**Background**
Factories that stack pallets and move heavy workpieces need a floor-mounted six-axis robot arm. It works two shifts a day beside conveyors and machines. The customer's fitters look after it.

**Goals**
- Carry 210 kg (gripper and load) at a radius of 2700 mm, measured at the wrist centre. The centre of mass may lie 200 mm ahead of the tool flange and 200 mm off its axis.
- Reach at least 90 deg/s on the three main axes, 115 on the fourth and fifth, and 180 on the sixth.
- Serve stations all round the base, with no blind sector.
- Tilt the tool at least 110 degrees either way.
- Hold any pose with the power off.
- Give customers places to fix their own hoses along the arm.

**Constraints**
- 300 a year, at a middle price for its class.
- Mass up to 1300 kg; base within 950 x 950 mm.
- Existing floor plates have eight M24 anchors, at (±350, ±275) and (±275, ±350) mm.
- Tool flange to ISO 9409-1-125-6-M10.
- An emergency stop puts 5100 N on the flange.
- The 400 V drives stand in a separate cabinet, joined to the base by one power plug and one data plug.
- A fork truck with 150 x 60 mm tines moves the robot.
- IP65, 0 to 45 °C, safety to ISO 10218-1.
- The maker has lathes, machining centres, gear cutting, sheet-metal work, welding, painting and crane-served assembly. Foundries, forges, moulders, heat treaters, electronics firms and the usual component suppliers are within reach.

## Design

**What 210 kg does to each axis**

1. **Torques first.** The payload weighs 2060 N, and its centre can swing out to 461 mm from the wrist centre (415 ahead, 200 aside). The arm's own shares are estimates from group masses.

| Axis | Needed to hold, N m | Available, rated / peak |
|---|---|---|
| J2, arm stretched forward | 2060 x 2.81 + about 5200 = 11,000 | 6880 / 17,500 |
| J3 | 2060 x 1.66 + about 1200 = 4600 | 5000 / 12,500 |
| J4, J5 | 2060 x 0.461 + about 60 = 1000 | 1450 / 3600 |
| J6 | 2060 x 0.2 = 412 | 540 mean, 2000 peak |

J1 lifts nothing. With about 3300 kg m² stretched out, its 12,000 N m peak gives 3.6 rad/s², so full speed takes about half a second. Only J2 falls short, and that shapes the robot.

2. **Reach.** The shoulder stands 350 mm ahead of J1, the lower arm is 1154 long and the forearm 1200, with the wrist 41 lower. With both links level a lower arm of 1150 would do, but J2 stops 5 degrees above level, where it would fall 4 mm short. Hence the 1154: 350 + 1154 cos 5° + 1200.7 = 2700 mm.

**Taking the weight off the shoulder**

3. **A gas-loaded cylinder pulls the lower arm upright.** Without it the J2 motor would need 11,000 / (253 x 0.8) = 54 N m continuously, against 34. A coil spring giving the same 26 to 33 kN over 230 mm would be compressed 1.08 m and store 18 kJ. At 1.5 J/cm³ that is some 90 kg of wire; the cylinder weighs about 30 kg.
   - A 50 mm bore and 25 mm rod leave 1473 mm². At 223 bar this pulls 33 kN on a 201 mm lever, or 6600 N m, and J2 keeps 4400.
   - With the arm upright the pull passes only 21 mm from J2, so it hardly disturbs that pose.
   - Two 1 l accumulators sit on the barrel, which needs no hoses. A 350 bar bursting plug guards against fire and overfilling.
   - Spherical bearings at both ends follow the bending of the pins.

**One arm beside the turret**

4. **The lower arm stands on one side only.** A fork would carry the load evenly, but its second leg would have to pass the end of the J2 motor, 380 mm from the centre plane. The price is a sideways moment on the J2 and J3 reducers, whose own main bearings take it.

5. **An iron lower arm, an aluminium forearm.** The arm's waist is a box about 258 x 148 mm with 14 mm walls (I about 90 x 10⁶ mm⁴). Under 4600 N m the elbow turns 4.6 x 10⁶ x 1154 / (170,000 x 90 x 10⁶) = 0.35 mrad, about half a millimetre at the tool. Aluminium would give 2.4 times that. The forearm is different: every kilogram there loads J2 and J3, so it is A356 with 12 mm walls.

**Three drives through one wrist**

6. **The J4 and J5 motors sit behind the elbow.** Moved to the wrist, their 19.4 kg would add about 290 N m to J3, which has only 400 spare. Each drives a 30 x 26 mm tube, 826 mm between couplings, at up to 4360 rpm. The tube whirls at about 6750 rpm; a solid 20 mm bar would whirl near 3600 and fail.

7. **Nested shafts.** J4 has a hollow reducer. Through it run the J5 shaft and, inside that, the J6 shaft. Mitre gears turn both drives across the head. Turning J4 therefore moves J5 and J6, which the controller must correct.

8. **A two-cheek head.** The J5 reducer holds one cheek, and a roller bearing supports the other.

**Turning all the way round**

9. **J1 turns 370 degrees.** A fixed stop would leave a blind sector. Instead a finger on J1's turning reducer case pushes a slider along a rod, which meets its buffer at 187 degrees either way. The cables rise through the middle of J1 and take its twist over 1.5 m of loose length.

**Motors, reducers and speeds**

10. **Two motor types.** J1 to J3 share one of 34 N m, J4 to J6 one of 10 N m, all running to 4500 rpm. Ratios of 256, 253, 236, 189, 200 and 125 allow 105, 107, 114, 136, 129 and 206 deg/s. Cycloidal reducers are bought with their main bearings. The spring-applied brakes hold 60 N m on the large motors: at J2, 60 x 253 = 15,200 N m, more than the whole load without the balancer.

11. **The spur gears of J1 and the wrist come before the reducers.** We hob them and have them hardened, but can't grind the flanks. At J1, 0.23 mm of backlash on a 130 mm radius is divided by 64, which leaves 0.07 mm at the wrist.

**Keeping oil in and water out**

12. **Oil and wiring have separate rooms.** Seals shut in the oil of each gear room, and the forearm stays dry. Two boxes on the far side join the wiring. A sealed conduit crosses J2 and J3 in free bows.

**Making, at 300 a year**
- Base, turret, lower arm, neck and head: sand-cast ductile iron. Forearm and gear housing: sand-cast A356. Patterns suit this volume, and cores give closed boxes without long welds. Castings get 2 degrees of draft and 3 mm of stock on machined seats.
- Gears: 16MnCr5, turned, hobbed and case-hardened. Mitre gears are bought.
- Input, hollow and inner shafts and tool flange: 42CrMo4, turned. Connecting tubes: S355.
- Cylinder: steel barrel welded to its rear eye and manifold, iron gland, bronze piston, chromed rod.
- Boxes: laser-cut, bent sheet; the two wiring boxes are welded tight.
- Bought: motors, reducers, bearings, seals, couplings, accumulators, plugs and cables.

**Assembly and service**
1. Join turret, J1 reducer, guide tube and base; fit the J1 motor.
2. Bolt the J2 reducer to the lower arm, hoist both on, and fit the J2 motor.
3. Add the forearm with its J3 reducer, then the J3 oil cover.
4. Close the wrist gearbox on the bench and bolt it on with twelve long screws. It comes off shut in the same way.
5. Fit connecting shafts, rear motors and J3 motor, then head, J5 and J6 reducers and flange.
6. Pin and charge the balancer; fit the J1 stop, boxes, harness and covers.
7. Fill the oil and set each axis to zero with a two-pin gauge in reamed holes.

**Check against the brief**
- Payload and its offset: not shown yet. J3 is the tightest, at 92 % of its rating, and the 1200 N m in that is an estimate, to be worked out from the parts' weights. The tilting loads on the reducers' bearings are to be confirmed.
- Reach: met, 2700 mm with J2 at its forward limit.
- Speeds: met by ratio, at 105 or more, 129 or more, and 206 deg/s against 90, 115 and 180.
- No blind sector: met, 370 degrees. Tool tilt: met, ±122.5 degrees against 110.
- Holding without power: met by the brakes, with 15,200, 14,200, 3400, 3600 and 2250 N m at J2 to J6 against the needs in the table.
- Hose fixings: met, two pads on the lower arm and two rings on the forearm.
- Mass: open, at 1140 kg nominal. With oil and harness I estimate nearer 1190 of the 1300, before the iron that the base still needs, so add that up before release and weigh the first one.
- Base: met, 830 mm square against 950. Anchors: met, eight 26 mm holes at the given places. Tool flange: met, six M10 on 125 mm. Its 160 mm rim is whole, since flats would leave tools only the bore to centre in. J6's zero hole lies in that rim, 1.5 mm further out than its fellow in the reducer's case, and the gauge must suit that step.
- Two plugs: met, one socket for power and one for data. Fork truck: met, pockets 175 x 94 mm for tines of 150 x 60.
- Upkeep by the customer's fitters: to be tried out. The manual must say how to let down the cylinder's pressure before its pins are drawn.
- 5100 N stop: missed. The drives cover it as a downward load (J2: 5100 x 2.565 + 5200 - 6600 = 11,700 N m), but the base lacks reserve at its fork pockets. The rest of the structure is to be tested.
- ISO 10218-1: missed, as the end stops can't yet halt the loaded robot from full speed (see the weak spots). The rest of it is to be tested.
- IP65 and two-shift life: to be tested. The reducers are rated for 6000 h at full speed and rated torque. That is 375 days of two 8-hour shifts, so their life must be worked out from a real cycle.
- 0 to 45 °C: to be tested. I estimate 307 bar after a quick stroke with the gas at 55 °C, against 310 working pressure; if it comes higher, the cylinder must be filled to less.
- 300 a year: the processes suit it. Price: not costed.

**Weak spots**
- J6 may carry 850 N m, but a cycle's mean must stay under 540; work out the buyer's hardest one. The nose takes no larger reducer.
- The forearm wall beside the junction box may hold shrinkage; X-ray the first castings.
- Buffers are sized for teaching speed, and renewed after a crash at full speed. ISO 10218-1 wants end stops that halt the loaded robot even then. At J1 that is 0.5 x 3300 x 1.83² = 5500 J, for which the stops must be worked out and strengthened before release.

**Hard stops that base and balancer can't yet take**
- If the balancer loses its gas, J2 holds more than its rated torque; the robot must then be parked. An emergency stop would ask 5100 x 2.565 + 5200 = 18,300 N m, more than brake or motor gives, so a pressure switch on the cylinder must halt the robot while enough gas is left; its setting, and a cable that bears the cylinder's swing, are to be worked out. If the gas goes all at once, the brake has only 15,200 - 11,000 = 4200 N m left to slow the arm: that longer stop must be measured, and the fence set by it.
- The inner corners of the fork pockets are the base's weak place: an estimated 295 MPa in the hardest stop, against a yield of 300 at this thickness. The sills there are 38 mm thick for that reason. Rounder corners and more iron must bring this down to 300 / 1.5 = 200 MPa; the mass limit leaves about 110 kg for it. How much of each is needed takes a stress calculation, as thicker sills also draw more of the load.

The model that follows has neither of these cures yet, nor the stronger end stops. All three hold up release, for safety.

design.py (build123d, millimetres) builds the pieces and their assembly, and ends with product, the parts list, where each made piece names the folder of its shop programs. Its other words: bodies: what moves as one, the first standing still; joins: how the copies of a body hold; joints: a tree, each at 0 in the pose drawn; stops: copies that meet at the end of a range; loops: pins that close a linkage; couples: gears, screws, belts and cables; followers: pushed along until they touch; cables: drawn only; order: each copy with the way it comes from, and how far; show: about six seconds of the product at work; stands: false if it is held, hung or bolted down; mounted: what a wall, door or bench holds; pushed: stays until it is moved on; yearly: how many are made in a year; spec: the ratings, loads, sizes and flows of such a product; drives: what moves each axis; tools: tool points with their payload. Part 1 of 6:

FILE: design.py
"""Six-axis handling robot: 210 kg payload, 2700 mm radius, 1140 kg."""

import math
from functools import cache
from itertools import accumulate
from typing import NamedTuple

from build123d import *


# ---------------------------------------------------------------- axes
SHOULDER_X, SHOULDER_Z = 350, 675
ARM_LENGTH, FOREARM_LENGTH, FOREARM_DROP, FLANGE_X = 1154, 1200, 41, 215
ELBOW_Z = SHOULDER_Z + ARM_LENGTH
WRIST_X, WRIST_Z = SHOULDER_X + FOREARM_LENGTH, ELBOW_Z - FOREARM_DROP
RANGES = {"J1": [-185, 185], "J2": [-50, 85], "J3": [-210, 65], "J4": [-350, 350], "J5": [-122.5, 122.5], "J6": [-350, 350]}
SPEEDS = {"J1": 105, "J2": 107, "J3": 114, "J4": 136, "J5": 129, "J6": 206}
PAYLOAD, ROBOT_MASS = 210, 1140

# ---------------------------------------------------------------- shop practice
STOCK, DRAFT = 3, 2  # machining stock and draft of the castings
SLIP, PILOT_SLIP = 0.04, 0.05  # play of a turned fit and of a casting's milled pilot, taken off the spigot
BEARING_GRIP, PIVOT_GRIP = 0.02, 0.03  # how far the tight seats of ball bearings and of the balancer's pivot bearings are under size
BEARING_SLIP, BEARING_FLOAT = 0.02, 0.4  # each fast bearing is tight on one ring only, and of a pair one floats: the other ring's play, and its room along the axis
LEAD, MILL_R = 0.5, 10  # lead-in chamfer; corner radius of a milled flat
PITCH = {3: 0.5, 4: 0.7, 5: 0.8, 6: 1, 8: 1.25, 10: 1.5, 12: 1.75, 16: 2, 20: 2.5}
TAP_DRILL = {3: 2.5, 4: 3.3, 5: 4.2, 6: 5, 8: 6.8, 10: 8.5, 12: 10.2, 16: 14, 20: 17.5}
CLEARANCE = {3: 3.4, 4: 4.5, 5: 5.5, 6: 6.6, 8: 9, 10: 11, 12: 13.5, 16: 17.5}
HEAD_D = {3: 5.5, 4: 7, 5: 8.5, 6: 10, 8: 13, 10: 16, 12: 18, 16: 24}  # ISO 4762
COUNTERBORE = {5: 10, 6: 11, 8: 15, 10: 18, 12: 20, 16: 26}
NUTS = {4: (7, 3.2), 6: (10, 5.2)}  # ISO 4032
CORD, GROOVE_W, GROOVE_DEPTH = 3, 4, 2.5  # O-rings on shafts and in bores are squeezed by a sixth
BACKLASH, POINT, BIG_POINT = 0.08, 0.36, 0.6  # of each gear; a drill point's height over its radius: up to 26 across, and beyond or before a reamer
KEYS = {12: (4, 4, 2.5), 19: (6, 6, 3.5), 30: (8, 7, 4), 35: (10, 8, 5), 40: (8, 7, 4)}  # DIN 6885 width, height and depth by shaft; the hollow shaft takes one two sizes smaller
CIRCLIPS = {20: (19, 1.3, 1.2, 23.5), 40: (37.5, 1.85, 1.75, 45.5), 80: (83.5, 2.65, 2.5, 72)}  # DIN 471 and 472: groove, its width, thickness, mean free edge
MAIN_DOWEL, WRIST_DOWEL = 10, 6  # each reducer's case and carrier bring a dowel that clocks them
DIAMOND_PLAY, DIAMOND_LAND, DIAMOND_WAIST = 0.1, 1.5, 0.8  # it is a diamond pin, relieved toward the pilot; its waist as a share of its size
ZERO_HOLE = (6, 8)  # each axis is at zero when a two-pin gauge enters a reamed hole on either side of the joint
BEVEL_WASHERS, CLAMP_WASHER, TOOTH_WASHER = {5: (5.3, 15, 2), 8: (8.4, 23, 4)}, (6.4, 18, 1.6), (6.4, 11, 0.7)  # DIN 7349 and 6340, ISO 7093, DIN 6798
CASE_WASHER = (13, 24, 3)  # EN 14399-5

class Motor(NamedTuple):
    frame: float
    length: float
    flange: float
    pilot: float
    circle: float
    screw: int
    shaft: float
    shaft_length: float
    brake: float
    cap: float
    relief: float


class Plug(NamedTuple):
    thread: float
    nut: float
    axis: float
    length: float


BIG_MOTOR = Motor(190, 305, 18, 180, 215, 12, 35, 58, 50, 62, 36)  # 34 N m, 90 N m peak, 4500 rpm
SMALL_MOTOR = Motor(110, 272, 14, 95, 130, 8, 19, 30, 50, 32, 19)  # 10 N m, 26 N m peak, 4500 rpm
PILOT_HEIGHT, PILOT_CORD = 3, 2  # an O-ring lies round each pilot, squeezed by a fifth
CAP_FLUTE = (31, 14, 13)  # its middle from the cap's, twice its depth, its width
SMALL_PLUG, POWER_PLUG = Plug(20, 25, 23, 46), Plug(40, 46, 32, 80)
SOCKET_H, SOCKET_OFFSET = 9, 4  # each socket's rim stands this far to its side of the motor's middle

# ---------------------------------------------------------------- base
BASE_HALF, BASE_CORNER, FOOT_T, FOOT_RELIEF, FOOT_START, BASE_WALL = 415, 115, 30, 7, 210, 17
BASE_NOSE, BASE_FLANK, BASE_SIDE = 345, 213, 398  # the body where it meets the foot: on the centre line, at the sides, half width
NOSE_LEAN, FLANK_LEAN, SIDE_LEAN = 0.6, 0.74, 0.03
ROOF_Z, ROOF_R, ROOF_FALL = 210, 2600, 3  # the crowned top falls toward the front
BASE_TOP, PEDESTAL_D, PEDESTAL_T, PEDESTAL_BORE = 225, 380, 42, 130
FORK_Y, FORK_Z = (195, 372), (66, 160)  # two pockets for a fork-lift
SILL_T, SILL_END, SILL_TOP = 38, 300, 80  # under each pocket the wall is thicker, from the rib to the foot
ANCHOR_SQUARE, ANCHOR_PAIR, ANCHOR_D = 700, 550, 26  # M24 anchors
DUCT_X, DUCT_HALF, DUCT_TOP, DUCT_WINDOW, DUCT_WINDOW_Z, DUCT_POSTS = -322, 125, 221, (150, 90), 118, (200, 70)
BOX_REAR, BOX_FRONT, BOX_HALF, BOX_Z = -412, -300, 135, (33, 314)
SHEET_T, PLATE_T = 2, 3
GASKET_T, WASHER_T = (6, 4), (1.2, 1)  # a lid's foam and a gland's washer: free and squeezed
MOTOR_SOCKET_AT, DATA_SOCKET_AT = (-367, 108), (-392, 240)  # x and z, on the far side
SOCKET_FLANGE, SOCKET_WINDOW, SOCKET_SCREWS, SOCKET_DEPTH = (140, 43, 5), (112, 36), (130, 32), 22  # the panel cut-out of a size 24 B industrial connector
CLAMP_X, CLAMP_SIZE, CLAMP_SCREWS, CLAMP_WAYS = -262, (30, 72, 83), 48, [(104, 28), (132, 17), (152, 8)]  # grips both trunks and the data cable: height and diameter

# ---------------------------------------------------------------- J1: hollow reducer, spur stage
RING_D, RING_Z = 480, (267, 349)
J1_COLLAR_D, J1_COLLAR_Z, J1_PILOT_D, J1_RATIO = 425, 237, 340, 64
J1_HUB, SPIGOT_H = (108, 132, 156), 8  # pilot, screw circle and outside of the input hub
J1_CASE_CIRCLE, J1_CARRIER_CIRCLE = 452, 290
J1_MODULE, J1_TEETH, J1_GEAR_Z, J1_GEAR_W = 2.5, (26, 104), 359, 25
J1_MOTOR_X, J1_MOTOR_Z, J1_PINION_WAY = -J1_MODULE * sum(J1_TEETH) / 2, 413, 80
TUBE_D, TUBE_BORE, TUBE_TOP, TUBE_COLLAR, TUBE_PLAY, TUBE_RING_Z = 90, 80, 425, (100, 4), 0.2, 240
LINER_Z, LINER_WALL, LINER_COLLAR = (175, 433), 2.5, 3  # keeps the cables off the edges of tube and base
J1_DRAIN_Z = 250  # the reducer's drain, just over its lip seal on the far side
FINGER_Z, FINGER_ROOT, FINGER_REACH, FINGER_D, FINGER_NECK = 263, 244, 314, 48, 34
FINGER_W, FINGER_TENON, FINGER_LUG, FINGER_PIN = 40, 38, (58, 44), (-18, -6, 10)  # the pin's place from the root, and its diameter
# The finger drags a slider along a rod under the hood, until that meets a buffer 2 degrees past either end of J1's range.
# All buffers take a run-in at teaching speed, and the stops behind them the drive's peak torque; after a crash at full speed they are renewed
# The buffers stand in line with the finger, within 13 mm: its 39 kN put 25 MPa on the slider's lined bushes and 330 MPa in the hardened rod. Sliding, it would lock at a friction of 0.49
DRAG_X, DRAG_Z, DRAG_ROD_D, DRAG_TRAVEL = -358, 265, 25, 70
DRAG_SIZE, DRAG_NOSE, DRAG_BUSH = (38, 50, 60), (-297, 24), (28, 20)  # the slider's carriage, its nose's tip and width, a bush's outside and length
J1_BUFFER_X, J1_BUFFER_SIZE, J1_BUFFER_PEG = -322, (32, 50, 26), 12
BRACKET_X, BRACKET_HALF, BRACKET_Z, BRACKET_POCKET_H, BRACKET_SCREWS = (-385, -302), 125, (168, 307), 70, (195, (-100, -60, 60, 100))

# ---------------------------------------------------------------- turret; rows: x, bottom, top, to the viewer, away, edge radius
TURRET_ROWS = [(-506, 568, 642, 130, 50, 20), (-480, 536, 667, 150, 75, 24), (-445, 511, 676, 160, 100, 26), (-400, 479, 676, 160, 125, 28),
               (-310, 424, 667, 160, 155, 28), (-240, 388, 671, 160, 165, 28), (-150, 372, 682, 160, 165, 28), (-50, 370, 700, 160, 165, 28),
               (20, 370, 727, 156, 160, 28), (85, 370, 779, 118, 150, 28), (151, 371, 825, 76, 135, 28), (250, 376, 872, 56, 105, 28),
               (350, 413, 889, 54, 70, 26), (447, 472, 866, 52, 45, 24), (510, 532, 812, 50, 32, 20), (548, 592, 752, 48, 28, 18)]
TURRET_WALL, TURRET_FLOOR, GEAR_ROOM_TOP = 17, 408, 390
DOME = [(RING_D / 2, 385), (234, 402), (220, 413), (130, 471)]
WELL_X, WELL_HALF = (-320, 55), 116  # the J1 motor stands in an open well
CHEEK_R, CHEEK_Y, DISH_Y, MOTOR_Y, MOTOR_BOSS_R = 208, -65, 35, 75, 132
SHELF_X, SHELF_TOP, SHELF_Y = 315, 468, -205  # the forward stop of J2
SHELF_ROWS = [(40, 385, SHELF_TOP - 14, 150, 20, 30), (160, 378, SHELF_TOP - 6, -SHELF_Y - 25, 20, 26), (240, 380, SHELF_TOP - 3, -SHELF_Y - 5, 20, 22), (SHELF_X, 404, SHELF_TOP, -SHELF_Y, 20, 18)]
TURRET_BOSSES, TURRET_BOSS_D = [(-404, 531, 165), (-289, 459, 165), (67, 723, 142)], 30
TURRET_FACET, TURRET_FACET_Y = [(36, 690), (70, 690), (108, 745), (108, 780), (36, 716)], -138  # the flat round the third boss
TAIL_STEP = [(-288, 404), (-245, 381), (-245, 410), (-288, 424)]  # under the tail
LIFTING_PAD_Z, LIFTING_PAD_Y = 890, (-48, 34)  # for an eye bolt
DIMPLE_AT, DIMPLE_SIZE = (-170, 560), (125, 50)
TURRET_BOX_AT = (-135, 172, 560)
PIVOT_X, PIVOT_Z, PIVOT_BOSS_R = -452, 603, 63

# ---------------------------------------------------------------- J2 and J3 reducers
class Reducer(NamedTuple):
    flange_d: float
    pilot_d: float
    carrier_d: float
    spigot_d: float
    rear: float  # these three and face are measured from the face that the case bears on
    flange: float
    nose: float
    face: float
    case_circle: float
    case_screws: int
    carrier_circle: float
    carrier_screws: int


J2_REDUCER, J2_RATIO = Reducer(395, 344, 310, 140, -70, 50, 88, 100, 372, 24, 240, 12), 253
J3_REDUCER, J3_RATIO = Reducer(325, 284, 250, 90, -72, 35, 50, 60, 305, 18, 146, 14), 236
CASE_SEALS = {"J1": 420, "J2": 346, "J3": 285, "J4": 180, "J5": 154, "J6": 131}  # bores of the O-rings under all six cases, each inside its screws
INPUT_D, INPUT_DEPTH, INPUT_HUB_D, INPUT_VENT, HUB_SCREW_Z = 30, 45, 52, 12, 41
INPUT_FLOAT = 0.2  # the input pinion has no bearing: the motor's shaft carries it, and it floats between the planets by twice what pilots and set-ups leave
PILOT_DEPTH, POCKET_DEPTH, POCKET_STEP = 24, 73, 2  # behind its pilot each pocket is milled out, a step smaller, for the case's tail
# A cover with a shaft seal shuts the J3 reducer's oil off from the forearm. It goes in through the motor's pilot once the carrier's screws are tight
OIL_COVER_D, OIL_COVER_Y, OIL_COVER_LIP, OIL_COVER_LEAD, INPUT_SEAL = 177, (-37, -23), 172, (1.15, 30), (40, 55, 7)
J2_STOP_R, J2_STOP_ANGLES, J2_STOP_SCREW_R, J2_STOP_SCREW_ANGLES = (173, 223), (128, 187), 188, (150, 165)  # the rear stop, on the case
# Both stop blocks stand on two hardened dowels, which take the shear. These are tight in case and forearm, and have less play in the blocks than the screws
STOP_DOWEL, STOP_DOWEL_GRIP, STOP_DOWEL_ANGLES, J2_STOP_DOWEL_R, J2_STOP_DOWEL_ANGLES = (16, 50), 0.015, (-14, 28), 185, (135, 180)  # m6, shut in between two blind holes
STOP_DOWEL_DRILL = 16.25  # in the blocks
BUFFER_SIZE, STOP_OVERRUN = (50, 10), 2  # the degrees between a range's end and its buffer

# ---------------------------------------------------------------- lower arm, from J2; rows: height, half width
ARM_ROWS = [(0, 198), (70, 198), (135, 194), (200, 185), (333, 163), (431, 150), (563, 137), (695, 130), (827, 129), (910, 134), (1025, 147), (ARM_LENGTH, 157)]
ARM_INNER_Y, ARM_PARTING, ARM_WALL, ARM_FLANGE_T = -180, -200, 14, 39
ARM_SIDES = [(ARM_PARTING, 0), (-300, 12), (-410, 38)]  # y, and how far the sides have drawn in
ARM_FACE = [(-210, -362), (330, -400), (1320, -248)]  # height and y of the outer face
ARM_EDGE_R = 10
HUB_Y, ARCH_AT, ARCH_R = -216, (30, -180), (215, 250)
ARCH_WEB_T = 24  # the arch's wall stands on a web across the J2 pilot
NOTCH_FOOT = (34, 100)  # the wall beside the rod eye thickens toward the flange: its thickness there, and the taper's length
COVER_R, COVER_T = 168, 4
LUG_X, LUG_Z, LUG_R, LUG_Y, LUG_NOTCH = -207, -3, 62, -276, (-140, 56)
KEEPER_SIZE, KEEPER_ANGLE, KEEPER_Y = (48, 33), 48, -360
STOP_LUG = [(180, -42), (254, -42), (258, -2), (246, 42), (200, 108), (180, 108)]
ARM_PADS, PAD_SIZE, PAD_PITCH = [(212, -1, 193), (850, 1, 873)], (72, 56), 30  # straight edge, side, screws
ARM_PORTS, ARM_PORT_D, ARM_EARTH_AT = (305, 575), 64, (70, 400)  # the harness runs inside the arm between the ports
CONDUIT_D, CONDUIT_BORE, CONDUIT_THREAD, CONDUIT_ELBOW, FITTING_SEAT = 42, 36, 50, (53, 32, 63), 6  # its bore is filled to 35 %; the elbow's leg, radius and leg
# Three brackets hold the conduit square to the arm's side, one at each port and one beside the J3 motor, so that it crosses each joint in a free bow beyond the motor's end
HANGER_SIZE, HANGER_T, HANGER_BEND, HANGER_SPOTS, HOLDER_Z = (62, 70, 260), 6, 14, [(45, -20), (45, 20)], 245  # foot, width and leg
HOLDER_SIZE, HOLDER_AXIS, HOLDER_SCREWS, HOLDER_BRANCH, ELBOW_CONDUIT_X = (30, 70, 70), 42, 55, (22, 11), 140
BUFFER_LUG_Y, BUFFER_LUG_W, BUFFER_Y, BUFFER_BACKING = (-172, -119), 52, -144, (120, 28)  # the buffers of J2's rear stop and of J3 lie on the flanks of cast lugs

# ---------------------------------------------------------------- forearm, from J3; rows as for the turret
FOREARM_REAR, FOREARM_FRONT, FOREARM_WALL = -200, 760, 12
FOREARM_ROWS = [(FOREARM_REAR - STOCK, -216, 156, 70, 70, 22), (-130, -211, 155, 70, 70, 22), (-20, -205, 166, 70, 70, 24), (100, -197, 154, 70, 70, 26),
                (165, -192, 138, 70, 70, 30), (262, -184, 112, 74, 74, 40), (430, -171, 87, 92, 92, 72), (530, -163, 78, 106, 106, 96),
                (640, -163, 80, 118, 118, 113), (FOREARM_FRONT + 2.5, -168, 86, 126, 126, 124)]
RIB_ROWS = [(150, -92, -2, 112, 10, 16), (260, -98, -3, 123, 10, 16), (400, -110, -4, 127, 10, 18), (560, -106, -4, 127, 10, 18), (680, -88, -4, 123, 10, 16), (742, -70, -10, 116, 10, 14)]
DRUM_R, DRUM_Y = 168, -115
MOTOR_WALL = MOTOR_Y - FOREARM_ROWS[0][4] + FOREARM_WALL  # the J3 motor's seat stands on the plain wall, with no boss inside
TOP_LUGS = [(FOREARM_REAR - STOCK, -161, 133, 174, 71.5), (175, 219, 108, 164, 62), (-157, -145, 148, 162, 20)]  # from, to, foot, top, half width; the last is only a nib
SHAFT_OFFSET = 84  # of the rear motors and their shafts from the forearm's axis
STOP_R, STOP_ANGLES, STOP_T, STOP_SCREW_R, STOP_SCREW_ANGLES = (167, 226), (-21, 39), 50, 195, (-6.5, 7, 20.5)
FOREARM_BOX_AT = (495, 124, -42)
SMALL_RING_PAD, LARGE_RING_PAD = (275, -88, 40), (416, -118, 19)
RING_PAD_FOOT = [(-78, -32), (66, -32), (44, -4), (-52, -4)]  # blends the large ring's pad into the rib
RING_BOSS_AT, RING_BOSS_D = (344, -88, 46), 32
RING_SCREW_PITCH, RING_T = 60, 12

# ---------------------------------------------------------------- wrist, from its centre
HOUSING_REAR, HOUSING_FRONT, HOUSING_D, HOUSING_SPIGOT, HOUSING_WALL = FOREARM_FRONT - FOREARM_LENGTH, -360, (253, 237), (236, 8), 30
DOWEL_D, DOWEL_LENGTH, DOWEL_R, DOWEL_ANGLES, DOWEL_FLOAT = 8, 24, 100, (40, 220), 1  # both are shut in blind holes; the housing's second is a slot toward the first
NECK_REAR, COLLAR_FRONT, COLLAR_D = -282, -223, (198, 182)
NECK_ROWS = [(-232, -60, 60, 62, 62, 54), (-180, -55, 55, 56, 56, 49), (-120, -52, 52, 49, 49, 44), (-60, -52, 52, 49, 49, 38), (-8, -52, 52, 50, 50, 26)]  # x, y from, y to, down, up, radius
NECK_HUB_R, NECK_Y, NECK_FLANGE_D, NECK_BORE, NECK_CROSS_BORE, NECK_PILOT_D = 56, (-62, 67), 132, 80, 84, 100
DISC_D, DISC_Y, CHEEK_INNER, FAR_CHEEK_Y, FAR_CHEEK_R = 205, -92, (-72, 70), 92, 58
HEAD_ROWS = [(10, -101, 101, 88, 80, 10), (60, -95, 95, 88, 80, 12), (110, -86, 86, 87, 80, 20), (140, -81, 81, 84, 79, 52), (168, -78, 78, 78, 78, 75)]
NOSE_D, NOSE_X, THROAT_CLEAR = 165, 180, 54
OVAL_AT, OVAL_SIZE, NECK_PLUG_X = (126, 12), (68, 42), -125
J4_PILOT_D, J4_CASE_CIRCLE, J4_CARRIER_CIRCLE, J4_RATIO = 170, 217, 140, 67
J5_PILOT_D, J5_CASE_CIRCLE, J5_CARRIER_CIRCLE, J5_RATIO, J5_OUTER_Y = 150, 178, 108, 71, -166
J6_PILOT_D, J6_CASE_CIRCLE, J6_CARRIER_CIRCLE, J6_RATIO, J6_FLANGE_D, J6_X = 130, 144, 100, 125, 157, (135, 197)
WRIST_MODULE, WRIST_TEETH, WRIST_GEAR_W = 2, (22, 62), 18
J5_WHEEL_X, J4_WHEEL_X = -413, -387
CROSS_TEETH, CROSS_W, CROSS_GEAR_Y = 26, 14, FAR_CHEEK_Y + 12
CROSS_X = 2 * WRIST_MODULE * CROSS_TEETH
SLEEVE_D, SLEEVE_END, SLEEVE_FLANGE, SLEEVE_CIRCLE = 50, 36, (78, 9), 65
GEAR_COVER_R, GEAR_COVER_H, GEAR_ROOM_R, GEAR_COVER_SCREW_R = 56, 34, 41, 48
FLANGE_D, FLANGE_CIRCLE, FLANGE_BORE, FLANGE_SPIGOT = 160, 125, (80, 8), (60, 4)  # rim, holes and bore of ISO 9409-1-125-6-M10
FLANGE_CLOCK = 30  # the holes are turned by this angle, so that the zero hole of J6 lies midway between two threads and clear of the dowel
WRIST_COVER_H, WRIST_COVER_SEAT = 20, (160, 12)
HOLLOW_D, HOLLOW_BORE, INNER_D, PINION_STUB = 40, 25, 20, 30
BIG_BEVEL, SMALL_BEVEL = (3, 24, 13), (2, 20, 8)  # module, teeth, face width; all pairs are 1 : 1
BEVEL_BACK, BEVEL_BORE, J5_BEVEL_BACK, J5_PINION_SEAT = 36, 12, 54, (46, 72)  # from the apex
BEARINGS = {"6003": (17, 35, 10), "6004": (20, 42, 12), "6010": (50, 80, 16), "6201": (12, 32, 10), "6908": (40, 62, 12), "NJ1010": (50, 80, 16)}
TRUNNION_BEARING = "NJ1010"  # the head's support runs on cylindrical rollers; the rib of its inner ring is on the seal's side
PINION_SEAL, TRUNNION_SEAL = (20, 42, 7), (50, 80, 8)  # DIN 3760; with those of the reducers and the J6 motor they shut in the wrist's oil, in which all its bearings run open
CARTRIDGE_D, CARTRIDGE_X, PINION_SPAN = (54, 48), (-495, -420), 52  # each pinion runs on two bearings this far apart, in a sleeve that goes in from behind
COUPLING_D, COUPLING_HUB, COUPLING_GAP, COUPLING_SPIGOT = 40, 25, 16, (26.5, 30)  # jaw couplings of size 19
CONNECTING_D, CONNECTING_BORE, CONNECTING_PIN = 30, 26, 5
SPRING_PIN_WALL, SPRING_PIN_SLOT, SPRING_PIN_GRIP = 1, 1, 0.1  # ISO 8752, drawn as driven in

# ---------------------------------------------------------------- balancer, along its axis from the rear pivot
BALANCER_Y, EYE_W, EYE_R, ROD_EYE_W, ROD_EYE_R, ROD_EYE_NECK = -250, 68, 60, 44, 42, 60
PIN_D, PIN_LENGTH, PIN_PLAY, PIN_HEAD_D = 40, 130, 0.03, 46  # both pins are drawn for service
PIVOT_D, PIVOT_BALL, PIVOT_W, PIVOT_SHOULDER = 62, 53, (28, 22), 57  # spherical plain bearings GE 40, which follow the pins' bending
PIN_GROOVE, PIN_GROOVE_Z = (33, 11), -110  # diameter and width, for the rear pin's set screw
KEEPER_D, KEEPER_T, KEEPER_SCREWS, OVAL_KEEPER_SCREWS = 70, 6, 20, 70  # the rear keeper and the screws of both
BALANCER_LENGTH = math.hypot(SHOULDER_X + LUG_X - PIVOT_X, SHOULDER_Z + LUG_Z - PIVOT_Z)
BALANCER_ANGLE = math.degrees(math.atan2(SHOULDER_Z + LUG_Z - PIVOT_Z, SHOULDER_X + LUG_X - PIVOT_X))
BARREL_D, BARREL_BORE, BARREL_S, ROD_D = 65, 50, (74, 447), 25  # bore and rod
BARREL_MOUTH, STROKE_END_S, SEAL_LEAD = 52, 396, 15  # the bore is wider from the stroke's end on, so that no seal touches the ports; cones of this angle lead all seals in
MANIFOLD_S, MANIFOLD_HALF, MANIFOLD_W, MANIFOLD_SLEEVE = (362, 432), 95, 80, (72, 346)
PORT_AT, PORT_ANGLE, PORT_THREAD, OILWAY_S, OILWAY_D = (385, 75), 22.5, 18, 406, 8
ACCUMULATOR_D, ACCUMULATOR_LENGTH = 125, 190
PRECHARGE_BAR, WORKING_BAR, BURST_BAR = 160, 310, 350
GLAND_D, GLAND_S, BOOT_D, BOOT_LENGTH = 115, (BARREL_S[1], 505), 62, 30
GLAND_THREAD, ROD_THREAD = (56, 2, 20), (20, 1.5, 26)  # diameter, pitch, length
PISTON_S = (112, 152)
STEP_SEAL, GUIDE_BAND = (5.5, 4.2), (1.5, 15)  # depth and width of the grooves; the seals' are those of ISO 7425
BACKUP_T, BACKUP_CUT = 1.5, (0.3, 22)  # the ring that shuts the gap behind the gland's O-ring; width and angle of its scarf cut
WELD_BEVEL, BREATHER_S = 6, 102

# ---------------------------------------------------------------- junction boxes and board
# From the gland plate back: free room over the window, the power block, the screened signal block as a partition, and in the turret's box the board
JUNCTION_SIZE, JUNCTION_POSTS, JUNCTION_WINDOW, WINDOW_X = (360, 172, 90), (240, 146), (70, 76), 105
TERMINAL_X, TERMINAL_SIZE, TERMINAL_SCREWS = 15, (64, 122, 74), 136
SIGNAL_X, SIGNAL_SIZE, SIGNAL_FOOT_X = -50, (30, 160, 82), -74
SIGNAL_LANE, SIGNAL_LEVELS = 71, (29, 44, 59, 74)  # resolver cables pass the power block along the walls, at the heights of their sockets
CONDUIT_GLAND, SMALL_GLANDS, J2_GLANDS = (-46, 45), [(y, z) for y in (-3, 27, 57) for z in SIGNAL_LEVELS[::2]], [(42, 29), (57, 59)]  # across and up the end wall
ENTRY_T, ENTRY_WAYS = 20, [(14, -18, 28), (17, 10, 17), (4, 28, 8), (-14, -22, 13), (-18, 26, 7)]  # x, y and diameter of the cables in the turret's window
LID_EARTH_SPOT, TRAY_EARTH_SPOT, EARTH_STUD = (150, 0), (100, -70), (6, 16)
BOARD_X, BOARD_SIZE, BOARD_HOLES, BOARD_T, BOARD_LIFT, HEADER_X = -128, (84, 104), (74, 94), 1.6, 10, 32


# ================================================================ places and features
def up(x=0, y=0, z=0):
    return Plane((x, y, z), (1, 0, 0), (0, 0, 1))


def down(x=0, y=0, z=0):
    return Plane((x, y, z), (1, 0, 0), (0, 0, -1))


def near(x=0, y=0, z=0):
    return Plane((x, y, z), (1, 0, 0), (0, -1, 0))


def far(x=0, y=0, z=0):
    return Plane((x, y, z), (1, 0, 0), (0, 1, 0))


def fore(x=0, y=0, z=0):
    return Plane((x, y, z), (0, 1, 0), (1, 0, 0))


def aft(x=0, y=0, z=0):
    return Plane((x, y, z), (0, -1, 0), (-1, 0, 0))


def polar(r, angle, centre=(0, 0)):
    return centre[0] + r * math.cos(math.radians(angle)), centre[1] + r * math.sin(math.radians(angle))


def circle_of(d, count, centre=(0, 0)):
    """Evenly spaced spots, half a pitch off the x axis."""
    return [polar(d / 2, (k + 0.5) * 360 / count, centre) for k in range(count)]


def corners(width, height, centre=(0, 0)):
    return [(centre[0] + i * width / 2, centre[1] + j * height / 2) for i, j in ((1, 1), (-1, 1), (-1, -1), (1, -1))]


def lean(height):
    """How far a drafted wall draws in."""
    return abs(height) * math.tan(math.radians(DRAFT))


def outline_of(points, at=Plane.XY):
    """A polygon's sketch; a third number rounds that corner."""
    area = sum(a[0] * b[1] - a[1] * b[0] for a, b in zip(points, [*points[1:], points[0]]))
    with BuildSketch(at) as sketch:
        Polygon(*[p[:2] for p in points[::1 if area > 0 else -1]], align=None)
        for p in points:
            if len(p) > 2:
                fillet(sketch.vertices().sort_by_distance((*p[:2], 0))[0], p[2])
    return sketch.sketch


def turned(profile, at=Plane.XY, mode=Mode.ADD):
    """Revolves (radius, height) points about the normal of a plane."""
    revolve(outline_of(profile, Plane(at.origin, at.x_dir, -at.y_dir)), Axis(at.origin, at.z_dir), mode=mode)


def sleeve(bore, d, start, end, at=Plane.XY, mode=Mode.ADD):
    turned([(bore / 2, start), (d / 2, start), (d / 2, end), (bore / 2, end)], at, mode)


def rod(d, start, end, at=Plane.XY, mode=Mode.ADD):
    sleeve(0, d, start, end, at, mode)


def boss(r, height, at, edge=0, mode=Mode.ADD):
    """A round cast boss with draft; r holds at its top."""
    turned([(0, 0), (r + lean(height), 0), (r, height, edge) if edge else (r, height), (0, height)], at, mode)


def pad(width, length, radius, height, at, mode=Mode.ADD):
    """An oblong cast pad with draft; its sizes hold at its top."""
    sections = []
    for z, grow in ((0, lean(height)), (height, 0)):
        with BuildSketch(at.offset(z)) as section:
            RectangleRounded(width + 2 * grow, length + 2 * grow, radius + grow)
        sections.append(section.sketch)
    loft(sections, ruled=True, mode=mode)


def block(x, y, z, mode=Mode.ADD):
    with Locations((sum(x) / 2, sum(y) / 2, sum(z) / 2)):
        Box(*(abs(b - a) for a, b in (x, y, z)), mode=mode)


def prism(outline, at, amount, mode=Mode.ADD, taper=0):
    extrude(outline_of(outline, at), amount, dir=at.z_dir, taper=taper, mode=mode)


def drafted(side, half):
    """A cast lug by its side view, drawn both ways from the parting at y = 0."""
    prism(side, near(), half, taper=DRAFT)
    prism([(x, -z, *radius) for x, z, *radius in side], far(), half, taper=DRAFT)


def oblong(width, length, radius, centre=(0, 0)):
    return [(*p, radius) for p in corners(width, length, centre)]


def slot(a, b, r, at, amount, mode=Mode.ADD, taper=0):
    with BuildSketch(at) as section:
        SlotCenterPoint(((a[0] + b[0]) / 2, (a[1] + b[1]) / 2), b, 2 * r)
    extrude(section.sketch, amount, dir=at.z_dir, taper=taper, mode=mode)


def even(rows, count):
    """Rows at even steps, on curves that pass through the given ones and never overshoot them."""
    steps = [math.hypot(b[0] - a[0], max(abs(v - u) for u, v in zip(a[1:], b[1:]))) for a, b in zip(rows, rows[1:])]
    rates = [[(v - u) / h for u, v in zip(a, b)] for a, b, h in zip(rows, rows[1:], steps)]
    slopes = [rates[0], *([2 * p * q / (p + q) if p * q > 0 else 0 for p, q in zip(a, b)] for a, b in zip(rates, rates[1:])), rates[-1]]
    starts, out = [0, *accumulate(steps)], []
    for i in range(count):
        s = i * starts[-1] / (count - 1)
        k = max(j for j in range(len(steps)) if starts[j] <= s)
        t, h = (s - starts[k]) / steps[k], steps[k]
        out.append([(1 + 2 * t) * (1 - t) ** 2 * a + t * (1 - t) ** 2 * h * p + t * t * (3 - 2 * t) * b + t * t * (t - 1) * h * q
                    for a, b, p, q in zip(rows[k], rows[k + 1], slopes[k], slopes[k + 1])])
    return out


def slab_section(at, low, high, left, right, r, draft=DRAFT):
    """A rounded oblong whose top and bottom fall away from the parting, x = 0, by the draft."""
    a = math.radians(draft)
    with BuildSketch(at) as section:
        with BuildLine():
            for side, reach in ((-1, left), (1, right)):
                straight = max(reach - r, 1)
                radius = reach - straight
                drop = straight * math.tan(a) + radius / math.cos(a)
                for way, edge in ((1, high), (-1, low)):
                    point = lambda t: (side * (straight + radius * math.sin(t)), edge - way * (drop - radius * math.cos(t)))
                    Line((0, edge), point(a))
                    ThreePointArc(point(a), point(math.pi / 4), point(math.pi / 2))
                Line((side * reach, high - drop), (side * reach, low + drop))
        make_face()
    return section.sketch


def flowing(rows, wall=0, count=18, station=fore, mode=Mode.ADD):
    """Lofts a link through its rows; with a wall, the room inside it."""
    rows, sections = even(rows, count), []
    for k, (x, low, high, left, right, r) in enumerate(rows):
        a, b = rows[max(k - 1, 0)], rows[min(k + 1, count - 1)]
        steep = [min(math.hypot(1, (b[i] - a[i]) / (b[0] - a[0])), 2) for i in range(5)]
        sections.append(slab_section(station(x), low + wall * steep[1], high - wall * steep[2], left - wall * steep[3], max(right - wall * steep[4], 6), max(r - wall, 8)))
    loft(sections, mode=mode)


class Seat(NamedTuple):
    """A milled round face with the wall round it. at: its floor; core: the cast hole or island in its middle."""
    at: Plane
    d: float
    height: float
    core: float = 0
    island: bool = False


class Bore(NamedTuple):
    """A finished bore with a lead-in. at: its mouth; core: the hole in its floor, None if it runs through."""
    at: Plane
    d: float
    depth: float
    core: float = None
    lead: tuple = (LEAD, 45)  # its width, and its angle to the axis

    @property
    def lead_depth(self):
        return self.lead[0] / math.tan(math.radians(self.lead[1]))


class Flat(NamedTuple):
    """A milled oblong face on a pad."""
    at: Plane
    width: float
    length: float
    height: float = 2 * STOCK


class Holes(NamedTuple):
    """Drilled holes. at: their mouths. kind: drill, ream or tap (d is the thread); recess: counterbore (d, depth); sink: countersink."""
    at: Plane
    spots: list
    d: float
    depth: float
    kind: str = "drill"
    through: bool = False
    recess: tuple = None
    sink: float = 0
    fine: float = 0
    point: float = POINT

    @property
    def pitch(self):
        return self.fine or PITCH[self.d]

    @property
    def drill(self):
        return self.d if self.kind != "tap" else self.d - self.fine if self.fine else TAP_DRILL[self.d]

    @property
    def drilled(self):
        return self.depth + (1 if self.through else 3 * self.pitch if self.kind == "tap" else 0)

    def places(self, offset=0):
        return [self.at.offset(offset).location * Pos(x, y) for x, y in self.spots]


def tapped(at, spots, size, depth, through=False, fine=0):
    return Holes(at, spots, size, depth, "tap", through, fine=fine)


def cleared(at, spots, size, depth, recess=0):
    return Holes(at, spots, CLEARANCE[size], depth, through=True, recess=(COUNTERBORE[size], recess) if recess else None)


def countersunk(at, spots, size, depth):
    return Holes(at, spots, CLEARANCE[size], depth, through=True, sink=2.24 * size + 0.2)


def dowel_hole(at, spot, d):
    return Holes(at, [spot], d, d + 1, "ream")


def stop_dowel_holes(at, r, angles):
    return Holes(at, [polar(r, angle) for angle in angles], STOP_DOWEL[0], STOP_DOWEL[1] / 2 + 1, "ream")


def block_dowel_holes(r, angles):
    """In the underside of a stop block."""
    return stop_dowel_holes(down(), r, [-angle for angle in angles])._replace(d=STOP_DOWEL_DRILL, kind="drill", point=BIG_POINT)


def dowel_stub(at, spot, d):
    """A reducer's own dowel, on a face whose normal points out of it."""
    r, foot = (d - DIAMOND_PLAY) / 2, at.from_local_coords(spot)
    half = [(DIAMOND_LAND / 2, -r), (DIAMOND_WAIST * r, 0), (DIAMOND_LAND / 2, r)]
    with BuildPart() as pin:
        turned([(0, -1), (r, -1), (r, d - 2), (r - 1, d - 1), (0, d - 1)])
        prism(half + [(-x, -y) for x, y in half], up(z=-1), d, Mode.INTERSECT)
    add(Plane(foot, foot - at.origin, at.z_dir) * pin.part)


def radial(r, angle, z, at=Plane.XY):
    """A place on a round about the normal of a plane, looking outward."""
    return Plane(at.from_local_coords((*polar(r, angle), z)), at.z_dir, at.from_local_coords((*polar(1, angle), 0)) - at.origin)


def zero_hole(*place):
    return Holes(radial(*place), [(0, 0)], *ZERO_HOLE, "ream")


def plug_hole(at, depth, through=True):
    return tapped(at, [(0, 0)], 10, depth, through, 1)


def cutters(f):
    """What the tools sweep for one feature."""
    with BuildPart() as cut:
        if isinstance(f, Seat):
            sleeve(f.core if f.island else 0, f.d, 0, f.height)
        elif isinstance(f, Bore):
            turned([(0, 1), (f.d / 2 + f.lead[0], 1), (f.d / 2 + f.lead[0], 0), (f.d / 2, -f.lead_depth), (f.d / 2, -f.depth), (0, -f.depth)])
        elif isinstance(f, Flat):
            prism(oblong(f.width, f.length, MILL_R), up(), f.height)
        else:
            r, core = f.d / 2, f.drill / 2
            if f.recess:
                mouth = [(f.recess[0] / 2, 0.5), (f.recess[0] / 2, -f.recess[1]), (r, -f.recess[1])]
            else:
                mouth = [(f.sink / 2, 0.5), (f.sink / 2, 0), (r, r - f.sink / 2)] if f.sink else [(r, 0.5)]
            if f.through:
                foot = [(r, -f.drilled), (0, -f.drilled)]
            else:
                foot = [(r, -f.depth), *([(core, -f.depth), (core, -f.drilled)] if f.kind == "tap" else []), (0, -f.drilled - (f.point if f.d <= 26 and f.kind != "ream" else BIG_POINT) * core)]
            turned([(0, 0.5), *mouth, *foot])
    return [place * cut.part.solid() for place in (f.places() if isinstance(f, Holes) else [f.at.location])]


def machine(*features):
    """Cuts seats, bores, flats and holes into the part being built."""
    add([solid for f in features for solid in cutters(f)], mode=Mode.SUBTRACT)


class Round(NamedTuple):
    """A turned piece along z: (radius, z) points of its outside and of its bore, both with z rising."""
    outside: list
    inside: list = []


def steps(start, *lands, bore=False, chamfer=LEAD):
    """The outline of (diameter, end) lands from start on, with a chamfer on each edge that stands out."""
    way, points = -1 if bore else 1, []
    for k, (d, end) in enumerate(lands):
        r, before, after = d / 2, lands[k - 1][0] if k else None, lands[k + 1][0] if k + 1 < len(lands) else None
        first, last = (d > 0 and (other is None or way * (d - other) > 3 * chamfer) for other in (before, after))
        points += [(r - way * chamfer, start), (r, start + chamfer)] if first else [(r, start)]
        points += [(r, end - chamfer), (r - way * chamfer, end)] if last else [(r, end)]
        start = end
    return points


def lathed(shape, at=Plane.XY):
    inside = shape.inside or [(0, shape.outside[0][1]), (0, shape.outside[-1][1])]
    points = [*shape.outside, *inside[::-1]]
    while points[0][0] == points[-1][0] == 0 or (len(points) > 3 and points[-1][0] == points[-2][0] == points[-3][0] == 0):
        points.pop(-1 if points[0][0] == 0 else -2)
    turned([p for k, p in enumerate(points) if p != points[k - 1]], at)


class Keyseat(NamedTuple):
    """The seat of a parallel key in a shaft along z, on its +x side."""
    d: float
    start: float
    length: float

    @property
    def width(self):
        return KEYS[self.d][0]

    @property
    def floor(self):
        return self.d / 2 - KEYS[self.d][2]

    @property
    def at(self):
        return Plane((self.floor, 0, self.start + self.length / 2), (0, 0, 1), (1, 0, 0))


def keyway_top(d):
    return d / 2 + KEYS[d][1] - KEYS[d][2] + 0.3


def key(seat, at=None, mode=Mode.ADD):
    run = (seat.length - seat.width) / 2
    slot((-run, 0), (run, 0), seat.width / 2, at or seat.at, KEYS[seat.d][1], mode)


def cut_keyway(d, start, end, at=Plane.XY):
    prism(corners(keyway_top(d), KEYS[d][0], (keyway_top(d) / 2, 0)), at.offset(start), end - start, Mode.SUBTRACT)

class Teeth(NamedTuple):
    module: float
    count: int
    start: float
    width: float
    backlash: float = BACKLASH

    @property
    def tip_d(self):
        return self.module * (self.count + 2)


def cut_teeth(teeth):
    """Cuts 20 degree involute gaps into a blank; a tooth stands on +x."""
    m, z = teeth.module, teeth.count
    pitch_r, root_r, out_r = m * z / 2, m * (z / 2 - 1.25), m * (z / 2 + 1.2)
    base_r = pitch_r * math.cos(math.radians(20))
    involute = lambda r: math.tan(a := math.acos(min(base_r / r, 1))) - a
    half_gap = lambda r: math.degrees((math.pi * m / 2 + teeth.backlash) / (2 * pitch_r) - involute(pitch_r) + involute(r))
    radii = [max(base_r, root_r) + (out_r - max(base_r, root_r)) * k / 4 for k in range(5)]
    with BuildSketch() as gap:
        with BuildLine():
            for way in (1, -1):
                Spline([polar(r, way * half_gap(r)) for r in radii])
                if root_r < base_r:
                    Line(polar(root_r, way * half_gap(root_r)), polar(base_r, way * half_gap(base_r)))
            for r in (root_r, out_r):
                Line(polar(r, half_gap(r)), polar(r, -half_gap(r)))
        make_face()
    with BuildSketch(up(z=teeth.start)) as gaps:
        with PolarLocations(0, z, 180 / z):
            add(gap.sketch)
    extrude(gaps.sketch, teeth.width, dir=(0, 0, 1), mode=Mode.SUBTRACT)


def grooves(d, groove_d, places, width=GROOVE_W):
    return [land for s in places for land in ((d, s - width / 2), (groove_d, s + width / 2))]


def cut_seal_groove(bore, face=Plane.XY):
    """For an O-ring in a face whose normal points into the metal."""
    sleeve(bore, bore + 2.7 * PILOT_CORD, 0, 0.8 * PILOT_CORD, face, Mode.SUBTRACT)


def bearing_seat(number):
    return BEARINGS[number][1] - BEARING_GRIP


def slip_seat(number):
    return BEARINGS[number][1] + BEARING_SLIP


def circlip_groove(d, end):
    """The corners of a groove in a shaft; its clip stands behind what begins at end."""
    groove, width = CIRCLIPS[round(d)][:2]
    return [(d / 2, end - width), (groove / 2, end - width), (groove / 2, end), (d / 2, end)]


def pocket_relief(face, reducer):
    return Seat(face.at.offset(-POCKET_DEPTH), reducer.pilot_d - POCKET_STEP, POCKET_DEPTH - PILOT_DEPTH + 1, face.core)


def motor_spots(motor, centre=(0, 0)):
    return circle_of(motor.circle, 4, centre)


# ================================================================ base
def base_outline(z, wall=0):
    rise = z - FOOT_T
    nose, flank, side = BASE_NOSE - rise * NOSE_LEAN - 1.17 * wall, BASE_FLANK - rise * FLANK_LEAN - wall, BASE_SIDE - rise * SIDE_LEAN - wall
    with BuildSketch(up(z=z)) as outline:
        with BuildLine():
            for way in (1, -1):
                ThreePointArc((way * flank, -side), (way * nose, 0), (way * flank, side))
                Line((-flank, way * side), (flank, way * side))
        make_face()
        fillet(outline.vertices(), 14 if wall else 22)
    return outline.sketch


@cache
def base_shell(wall=0):
    """The flared body under its crowned top; with a wall, the room inside."""
    with BuildPart() as shell:
        loft([base_outline(-10 if wall else FOOT_T - 5, wall), base_outline(BASE_TOP + 10, wall)], ruled=True)
        rod(2 * (ROOF_R - wall), -500, 500, Plane((0, 0, ROOF_Z - ROOF_R), (0, 0, -1), (1, 0, 0)).rotated((0, ROOF_FALL, 0)), Mode.INTERSECT)
        fillet(shell.faces().sort_by(Axis.Z)[-1].edges(), 5 if wall else 12)
    return shell.part


def foot_corner(i, j):
    inner = BASE_HALF - BASE_CORNER
    return [(i * x, j * y, 15) for x, y in ((FOOT_START, BASE_HALF), (inner, BASE_HALF), (BASE_HALF, inner), (BASE_HALF, FOOT_START + 25), (FOOT_START + 70, FOOT_START + 25), (FOOT_START, inner + 40))]


@cache
def base_outside():
    with BuildPart() as base:
        add(base_shell())
        half = [(BASE_NOSE + 22, 0), (BASE_NOSE + 8, 130), (BASE_NOSE - 12, 190), (BASE_NOSE, FOOT_START + 12), (BASE_NOSE - 25, BASE_HALF - BASE_CORNER), (FOOT_START + 20, BASE_HALF - 6)]
        half = [(x, -y) for x, y in half[:0:-1]] + half
        prism(half + [(-x, -y) for x, y in half], up(z=FOOT_RELIEF), FOOT_T - FOOT_RELIEF - 2, taper=DRAFT)
        for i, j in corners(2, 2):
            prism(foot_corner(i, j), up(z=FOOT_RELIEF), FOOT_T - FOOT_RELIEF, taper=DRAFT)
            prism(foot_corner(i, j), down(z=FOOT_RELIEF), FOOT_RELIEF + STOCK, taper=DRAFT)
        boss(PEDESTAL_D / 2, 60, up(z=BASE_TOP + STOCK - 60))
        pad(70, 60, 8, 48, up(PEDESTAL_D / 2 + 3, 0, BASE_TOP - 52))  # carries the zero hole of J1
        pad(200, 2 * DUCT_HALF, 10, DUCT_TOP - FOOT_RELIEF - 5, up(DUCT_X + 88, 0, FOOT_RELIEF + 5))
        block((-BASE_HALF, DUCT_X), (-BOX_HALF - 8, BOX_HALF + 8), (FOOT_T - 1, BASE_TOP), Mode.SUBTRACT)
    return base.part


@cache
def base_room():
    with BuildPart() as room:
        add(base_shell(BASE_WALL))
        for way in (1, -1):  # ribs beside the fork pockets, and sills under them
            block((-BASE_HALF, BASE_HALF), (way * (FORK_Y[0] - BASE_WALL), way * FORK_Y[0]), (FOOT_T, BASE_TOP), Mode.SUBTRACT)
            with BuildPart(mode=Mode.SUBTRACT):
                block((-BASE_HALF, BASE_HALF), (way * (FORK_Y[0] - BASE_WALL), way * SILL_END), (FOOT_RELIEF, SILL_TOP))
                add(base_shell(SILL_T), mode=Mode.SUBTRACT)
        rod(PEDESTAL_D - 40, BASE_TOP - PEDESTAL_T - STOCK, BASE_TOP, mode=Mode.SUBTRACT)
        block((-BASE_HALF, DUCT_X + BASE_WALL), (-BOX_HALF - 25, BOX_HALF + 25), (-20, BASE_TOP), Mode.SUBTRACT)
        rod(TUBE_BORE + 4, 100, BASE_TOP)
        rod(PEDESTAL_BORE - 2 * STOCK, BASE_TOP - SPIGOT_H - TUBE_COLLAR[1] - LINER_COLLAR + STOCK, BASE_TOP + 30)
        for way in (1, -1):
            prism(oblong(FORK_Y[1] - FORK_Y[0] - 2, FORK_Z[1] - FORK_Z[0], 12, (way * sum(FORK_Y) / 2, sum(FORK_Z) / 2)), fore(-BASE_NOSE), 2 * BASE_NOSE)
        prism(oblong(*DUCT_WINDOW, 20, (0, DUCT_WINDOW_Z)), fore(DUCT_X - 20), 170)
    return room.part


ANCHOR_SPOTS = corners(ANCHOR_SQUARE, ANCHOR_PAIR) + corners(ANCHOR_PAIR, ANCHOR_SQUARE)
BASE_FEET = [Flat(down(x, y), BASE_HALF - FOOT_START + 10, BASE_HALF - FOOT_START - 15) for x, y in corners(BASE_HALF + FOOT_START, BASE_HALF + FOOT_START + 25)]
BASE_UNDERSIDE = Seat(down(z=BASE_TOP - PEDESTAL_T), J1_CARRIER_CIRCLE + 32, 2 * STOCK, J1_CARRIER_CIRCLE - 32, True)
BASE_FACE = Seat(up(z=BASE_TOP), PEDESTAL_D + 10, 2 * STOCK, PEDESTAL_BORE - 2 * STOCK)
BASE_PILOT = Bore(up(z=BASE_TOP), PEDESTAL_BORE, SPIGOT_H + TUBE_COLLAR[1] + LINER_COLLAR + TUBE_PLAY, TUBE_BORE + 4)
ANCHOR_SEATS = [Seat(up(x, y, FOOT_T - 2), 48, 4) for x, y in ANCHOR_SPOTS]
ANCHOR_HOLES = Holes(up(z=FOOT_T - 2), ANCHOR_SPOTS, ANCHOR_D, FOOT_T - 2, through=True)
BASE_DOWELS = Holes(up(z=FOOT_T), corners(*2 * [(ANCHOR_SQUARE + ANCHOR_PAIR) / 2 + 30])[::2], 20, FOOT_T, "ream", True)
J1_CARRIER_HOLES = cleared(BASE_UNDERSIDE.at, circle_of(J1_CARRIER_CIRCLE, 16), 16, PEDESTAL_T)
DUCT_SPOTS = [*corners(*DUCT_POSTS), (DUCT_POSTS[0] / 2, 0)]  # four posts and the earth screw
DUCT_HOLES = tapped(aft(DUCT_X, 0, DUCT_WINDOW_Z), DUCT_SPOTS, 6, 11)
BRACKET_SPOTS = [(y, BRACKET_SCREWS[0]) for y in BRACKET_SCREWS[1]]
BRACKET_HOLES = tapped(aft(DUCT_X), BRACKET_SPOTS, 16, 31)
CLAMP_HOLES = tapped(down(CLAMP_X, 0, DUCT_WINDOW_Z + DUCT_WINDOW[1] / 2), [(0, way * CLAMP_SCREWS / 2) for way in (1, -1)], 6, 20)
BASE_DOWEL = dowel_hole(BASE_FACE.at, (J1_CARRIER_CIRCLE / 2, 0), MAIN_DOWEL)
BASE_ZERO = zero_hole(PEDESTAL_D / 2 + 38.5, 0, BASE_TOP - 14)


def make_base():
    with BuildPart() as base:
        add(base_outside())
        add(base_room(), mode=Mode.SUBTRACT)
        machine(*BASE_FEET, BASE_UNDERSIDE, BASE_FACE, BASE_PILOT, *ANCHOR_SEATS)
        machine(ANCHOR_HOLES, BASE_DOWELS, J1_CARRIER_HOLES, DUCT_HOLES, BRACKET_HOLES, CLAMP_HOLES, BASE_DOWEL, BASE_ZERO)
    return base.part


# ================================================================ turret
def at_shoulder(side, y):
    return side(SHOULDER_X, y, SHOULDER_Z)


@cache
def turret_outside():
    with BuildPart() as turret:
        flowing(TURRET_ROWS, count=26)
        turned([(0, RING_Z[1] - STOCK), (RING_D / 2, RING_Z[1] - STOCK), (*DOME[0], 25), (*DOME[2], 40), DOME[3], (0, DOME[3][1] + 10)])
        # cheek for the J2 reducer, dished on the motor's side
        boss(CHEEK_R - lean(CHEEK_Y), STOCK - CHEEK_Y, at_shoulder(near, 0))
        turned([(0, 0), (CHEEK_FACE.d / 2 + 1, 0), (CHEEK_FACE.d / 2 + 3, 40), (0, 40)], at_shoulder(near, CHEEK_Y - STOCK), Mode.SUBTRACT)
        with BuildSketch(at_shoulder(far, DISH_Y + STOCK)) as dish:
            Circle(CHEEK_R + 3)
            add(outline_of([(-140, -140), (-140, -300), (300, -300), (300, 300), (70, 300), (70, 140)]))
        extrude(dish.sketch, 140, dir=(0, 1, 0), taper=-DRAFT, mode=Mode.SUBTRACT)
        boss(CHEEK_R - lean(DISH_Y), DISH_Y + STOCK, at_shoulder(far, 0))
        boss(MOTOR_BOSS_R, MOTOR_Y + STOCK - DISH_Y, at_shoulder(far, DISH_Y))
        loft([slab_section(Plane((0, 0, z), (0, -1, 0), (0, 0, 1)), SHOULDER_X - half, SHOULDER_X + half, LIFTING_PAD_Y[1], -LIFTING_PAD_Y[0], 8) for z, half in ((LIFTING_PAD_Z - 30, 50), (LIFTING_PAD_Z + STOCK, 44))], ruled=True)
        # shelf that stops the lower arm
        flowing(SHELF_ROWS, count=7)
        # boss for the balancer's rear pin, small bosses, and the scoop beside the lower accumulator
        boss(PIVOT_BOSS_R - 5, -BALANCER_Y - EYE_W / 2 - 2 + STOCK, near(PIVOT_X, 0, PIVOT_Z))
        boss(PIVOT_BOSS_R, 70, far(PIVOT_X, 0, PIVOT_Z), 20)
        for x, z, reach in TURRET_BOSSES:
            boss(TURRET_BOSS_D / 2, 70, near(x, 70 - reach, z), 3)
        prism(TURRET_FACET, near(y=-100), -100 - TURRET_FACET_Y, taper=DRAFT)
        drafted(TAIL_STEP, 40)
        scoop = []
        for y, size in ((-154, 0.8), (-165, 1.16)):
            with BuildSketch(near(DIMPLE_AT[0], y, DIMPLE_AT[1])) as section:
                Ellipse(DIMPLE_SIZE[0] * size, DIMPLE_SIZE[1] * size)
            scoop.append(section.sketch)
        loft(scoop, mode=Mode.SUBTRACT)
        pad(*JUNCTION_SIZE[:2], 10, 30, TURRET_BOX_FACE.at.offset(STOCK - 30))
    return turret.part


@cache
def turret_well():
    with BuildPart() as well:
        extrude(slab_section(Plane((0, 0, 600), (0, -1, 0), (0, 0, 1)), *WELL_X, WELL_HALF, WELL_HALF, 25), 240, dir=(0, 0, 1))
    return well.part


@cache
def turret_room():
    with BuildPart() as room:
        flowing([(-470, 528, 670, 153, 82, 25), *TURRET_ROWS[3:13]], TURRET_WALL, 20)
        flowing([*SHELF_ROWS[:3], (SHELF_X - 28, 394, SHELF_TOP - 1, -SHELF_Y - 2, 20, 20)], TURRET_WALL, 6)
        block((-600, 600), (-300, 300), (300, TURRET_FLOOR), Mode.SUBTRACT)
        rod(2 * CHEEK_R + 30, -200, 200, at_shoulder(near, 0), Mode.SUBTRACT)
        rod(2 * PIVOT_BOSS_R - 20, 125, 200, near(PIVOT_X, 0, PIVOT_Z), Mode.SUBTRACT)
        rod(PIN_D - 2 * STOCK, 100, -BALANCER_Y - 4, near(PIVOT_X, 0, PIVOT_Z))
        add(turret_well())
        # the J1 motor's pad stands clear of the rising floor
        prism(oblong(BIG_MOTOR.frame + 24, BIG_MOTOR.frame + 24, 12, (J1_MOTOR_X, 0)), up(z=J1_MOTOR_Z + STOCK), 120)
        prism(oblong(BIG_MOTOR.frame + 4, BIG_MOTOR.frame + 4, 14, (J1_MOTOR_X, 0)), up(z=TURRET_FLOOR - 5), J1_MOTOR_Z + STOCK - TURRET_FLOOR + 5, Mode.SUBTRACT)
        # gear room under the floor, with the ways for pinion and guide tube
        rod(J1_PILOT_D - 2 * STOCK, RING_Z[1] - 20, RING_Z[1] + 12)
        rod(J1_MODULE * J1_TEETH[1] + 22, RING_Z[1], GEAR_ROOM_TOP)
        rod(J1_PINION_WAY, RING_Z[1] - 20, J1_MOTOR_Z + 10, up(J1_MOTOR_X))
        rod(TUBE_D + 14, GEAR_ROOM_TOP - 5, TURRET_FLOOR + 5)
        prism(TERMINAL_WINDOW, TURRET_BOX_FACE.at.offset(-50), 80)
    return room.part


@cache
def cheek_room():
    with BuildPart() as room:
        pocket, floor = J2_REDUCER.pilot_d / 2 - STOCK, J2_REDUCER.rear - 3
        through = BIG_MOTOR.pilot / 2 - STOCK
        turned([(0, 30), (pocket, 30), (pocket, floor - 4, 3), (through, floor - 4), (through, CHEEK_Y - MOTOR_Y - 30), (0, CHEEK_Y - MOTOR_Y - 30)], at_shoulder(near, CHEEK_Y))
    return room.part


TERMINAL_WINDOW = oblong(*JUNCTION_WINDOW, 12, (WINDOW_X, 0))
TERMINAL_SPOTS, SIGNAL_SPOTS = ([(x, way * TERMINAL_SCREWS / 2) for way in (1, -1)] for x in (TERMINAL_X, SIGNAL_FOOT_X))
JUNCTION_SPOTS = [*corners(*JUNCTION_POSTS), *TERMINAL_SPOTS, *SIGNAL_SPOTS, TRAY_EARTH_SPOT]
TURRET_FACE = Seat(down(z=RING_Z[1]), RING_D + 10, 2 * STOCK, J1_PILOT_D - 2 * STOCK)
TURRET_PILOT = Bore(TURRET_FACE.at, J1_PILOT_D, 8, J1_PILOT_D - 2 * STOCK)
TUBE_SEAL_SEAT = Bore(down(z=GEAR_ROOM_TOP), TUBE_D + 20, 12, TUBE_D + 14)
J1_MOTOR_FACE = Flat(up(J1_MOTOR_X, 0, J1_MOTOR_Z), BIG_MOTOR.frame + 14, BIG_MOTOR.frame + 14, STOCK + 1)
J1_MOTOR_PILOT = Bore(J1_MOTOR_FACE.at, BIG_MOTOR.pilot, PILOT_HEIGHT + 1, J1_PINION_WAY)
CHEEK_FACE = Seat(at_shoulder(near, CHEEK_Y), J2_REDUCER.flange_d + 7, 2 * STOCK, J2_REDUCER.pilot_d - 2 * STOCK)
CHEEK_PILOT = Bore(CHEEK_FACE.at, J2_REDUCER.pilot_d, PILOT_DEPTH, J2_REDUCER.pilot_d - 2 * STOCK)
CHEEK_RELIEF = pocket_relief(CHEEK_FACE, J2_REDUCER)
PIVOT_FACE = Seat(near(PIVOT_X, BALANCER_Y + EYE_W / 2 + 2, PIVOT_Z), 2 * PIVOT_BOSS_R, 2 * STOCK)
PIVOT_BORE = Holes(PIVOT_FACE.at, [(0, 0)], PIN_D, PIN_LENGTH - EYE_W + KEEPER_T, "ream", sink=PIN_D + 2 * LEAD)
REAR_PIN_Y = BALANCER_Y - EYE_W / 2 + KEEPER_T
PIN_SCREW_HOLE = tapped(aft(PIVOT_X - PIVOT_BOSS_R + 2, REAR_PIN_Y - PIN_GROOVE_Z, PIVOT_Z), [(0, 0)], 10, PIVOT_BOSS_R - 2 - PIN_D / 2, True)
WELL_DRAIN = Holes(far(40, DOME[1][0], TURRET_FLOOR + 5.5), [(0, 0)], 10, 95, through=True)
DISH_FACE = Seat(at_shoulder(far, DISH_Y), J2_REDUCER.case_circle + 26, 2 * STOCK, J2_REDUCER.case_circle - 26, True)
J2_MOTOR_FACE = Seat(at_shoulder(far, MOTOR_Y), 2 * MOTOR_BOSS_R + 8, 2 * STOCK, BIG_MOTOR.pilot - 2 * STOCK)
J2_MOTOR_PILOT = Bore(J2_MOTOR_FACE.at, BIG_MOTOR.pilot, 8, BIG_MOTOR.pilot - 2 * STOCK)
TURRET_BOX_FACE = Flat(far(*TURRET_BOX_AT), JUNCTION_SIZE[0] + 8, JUNCTION_SIZE[1] + 8)
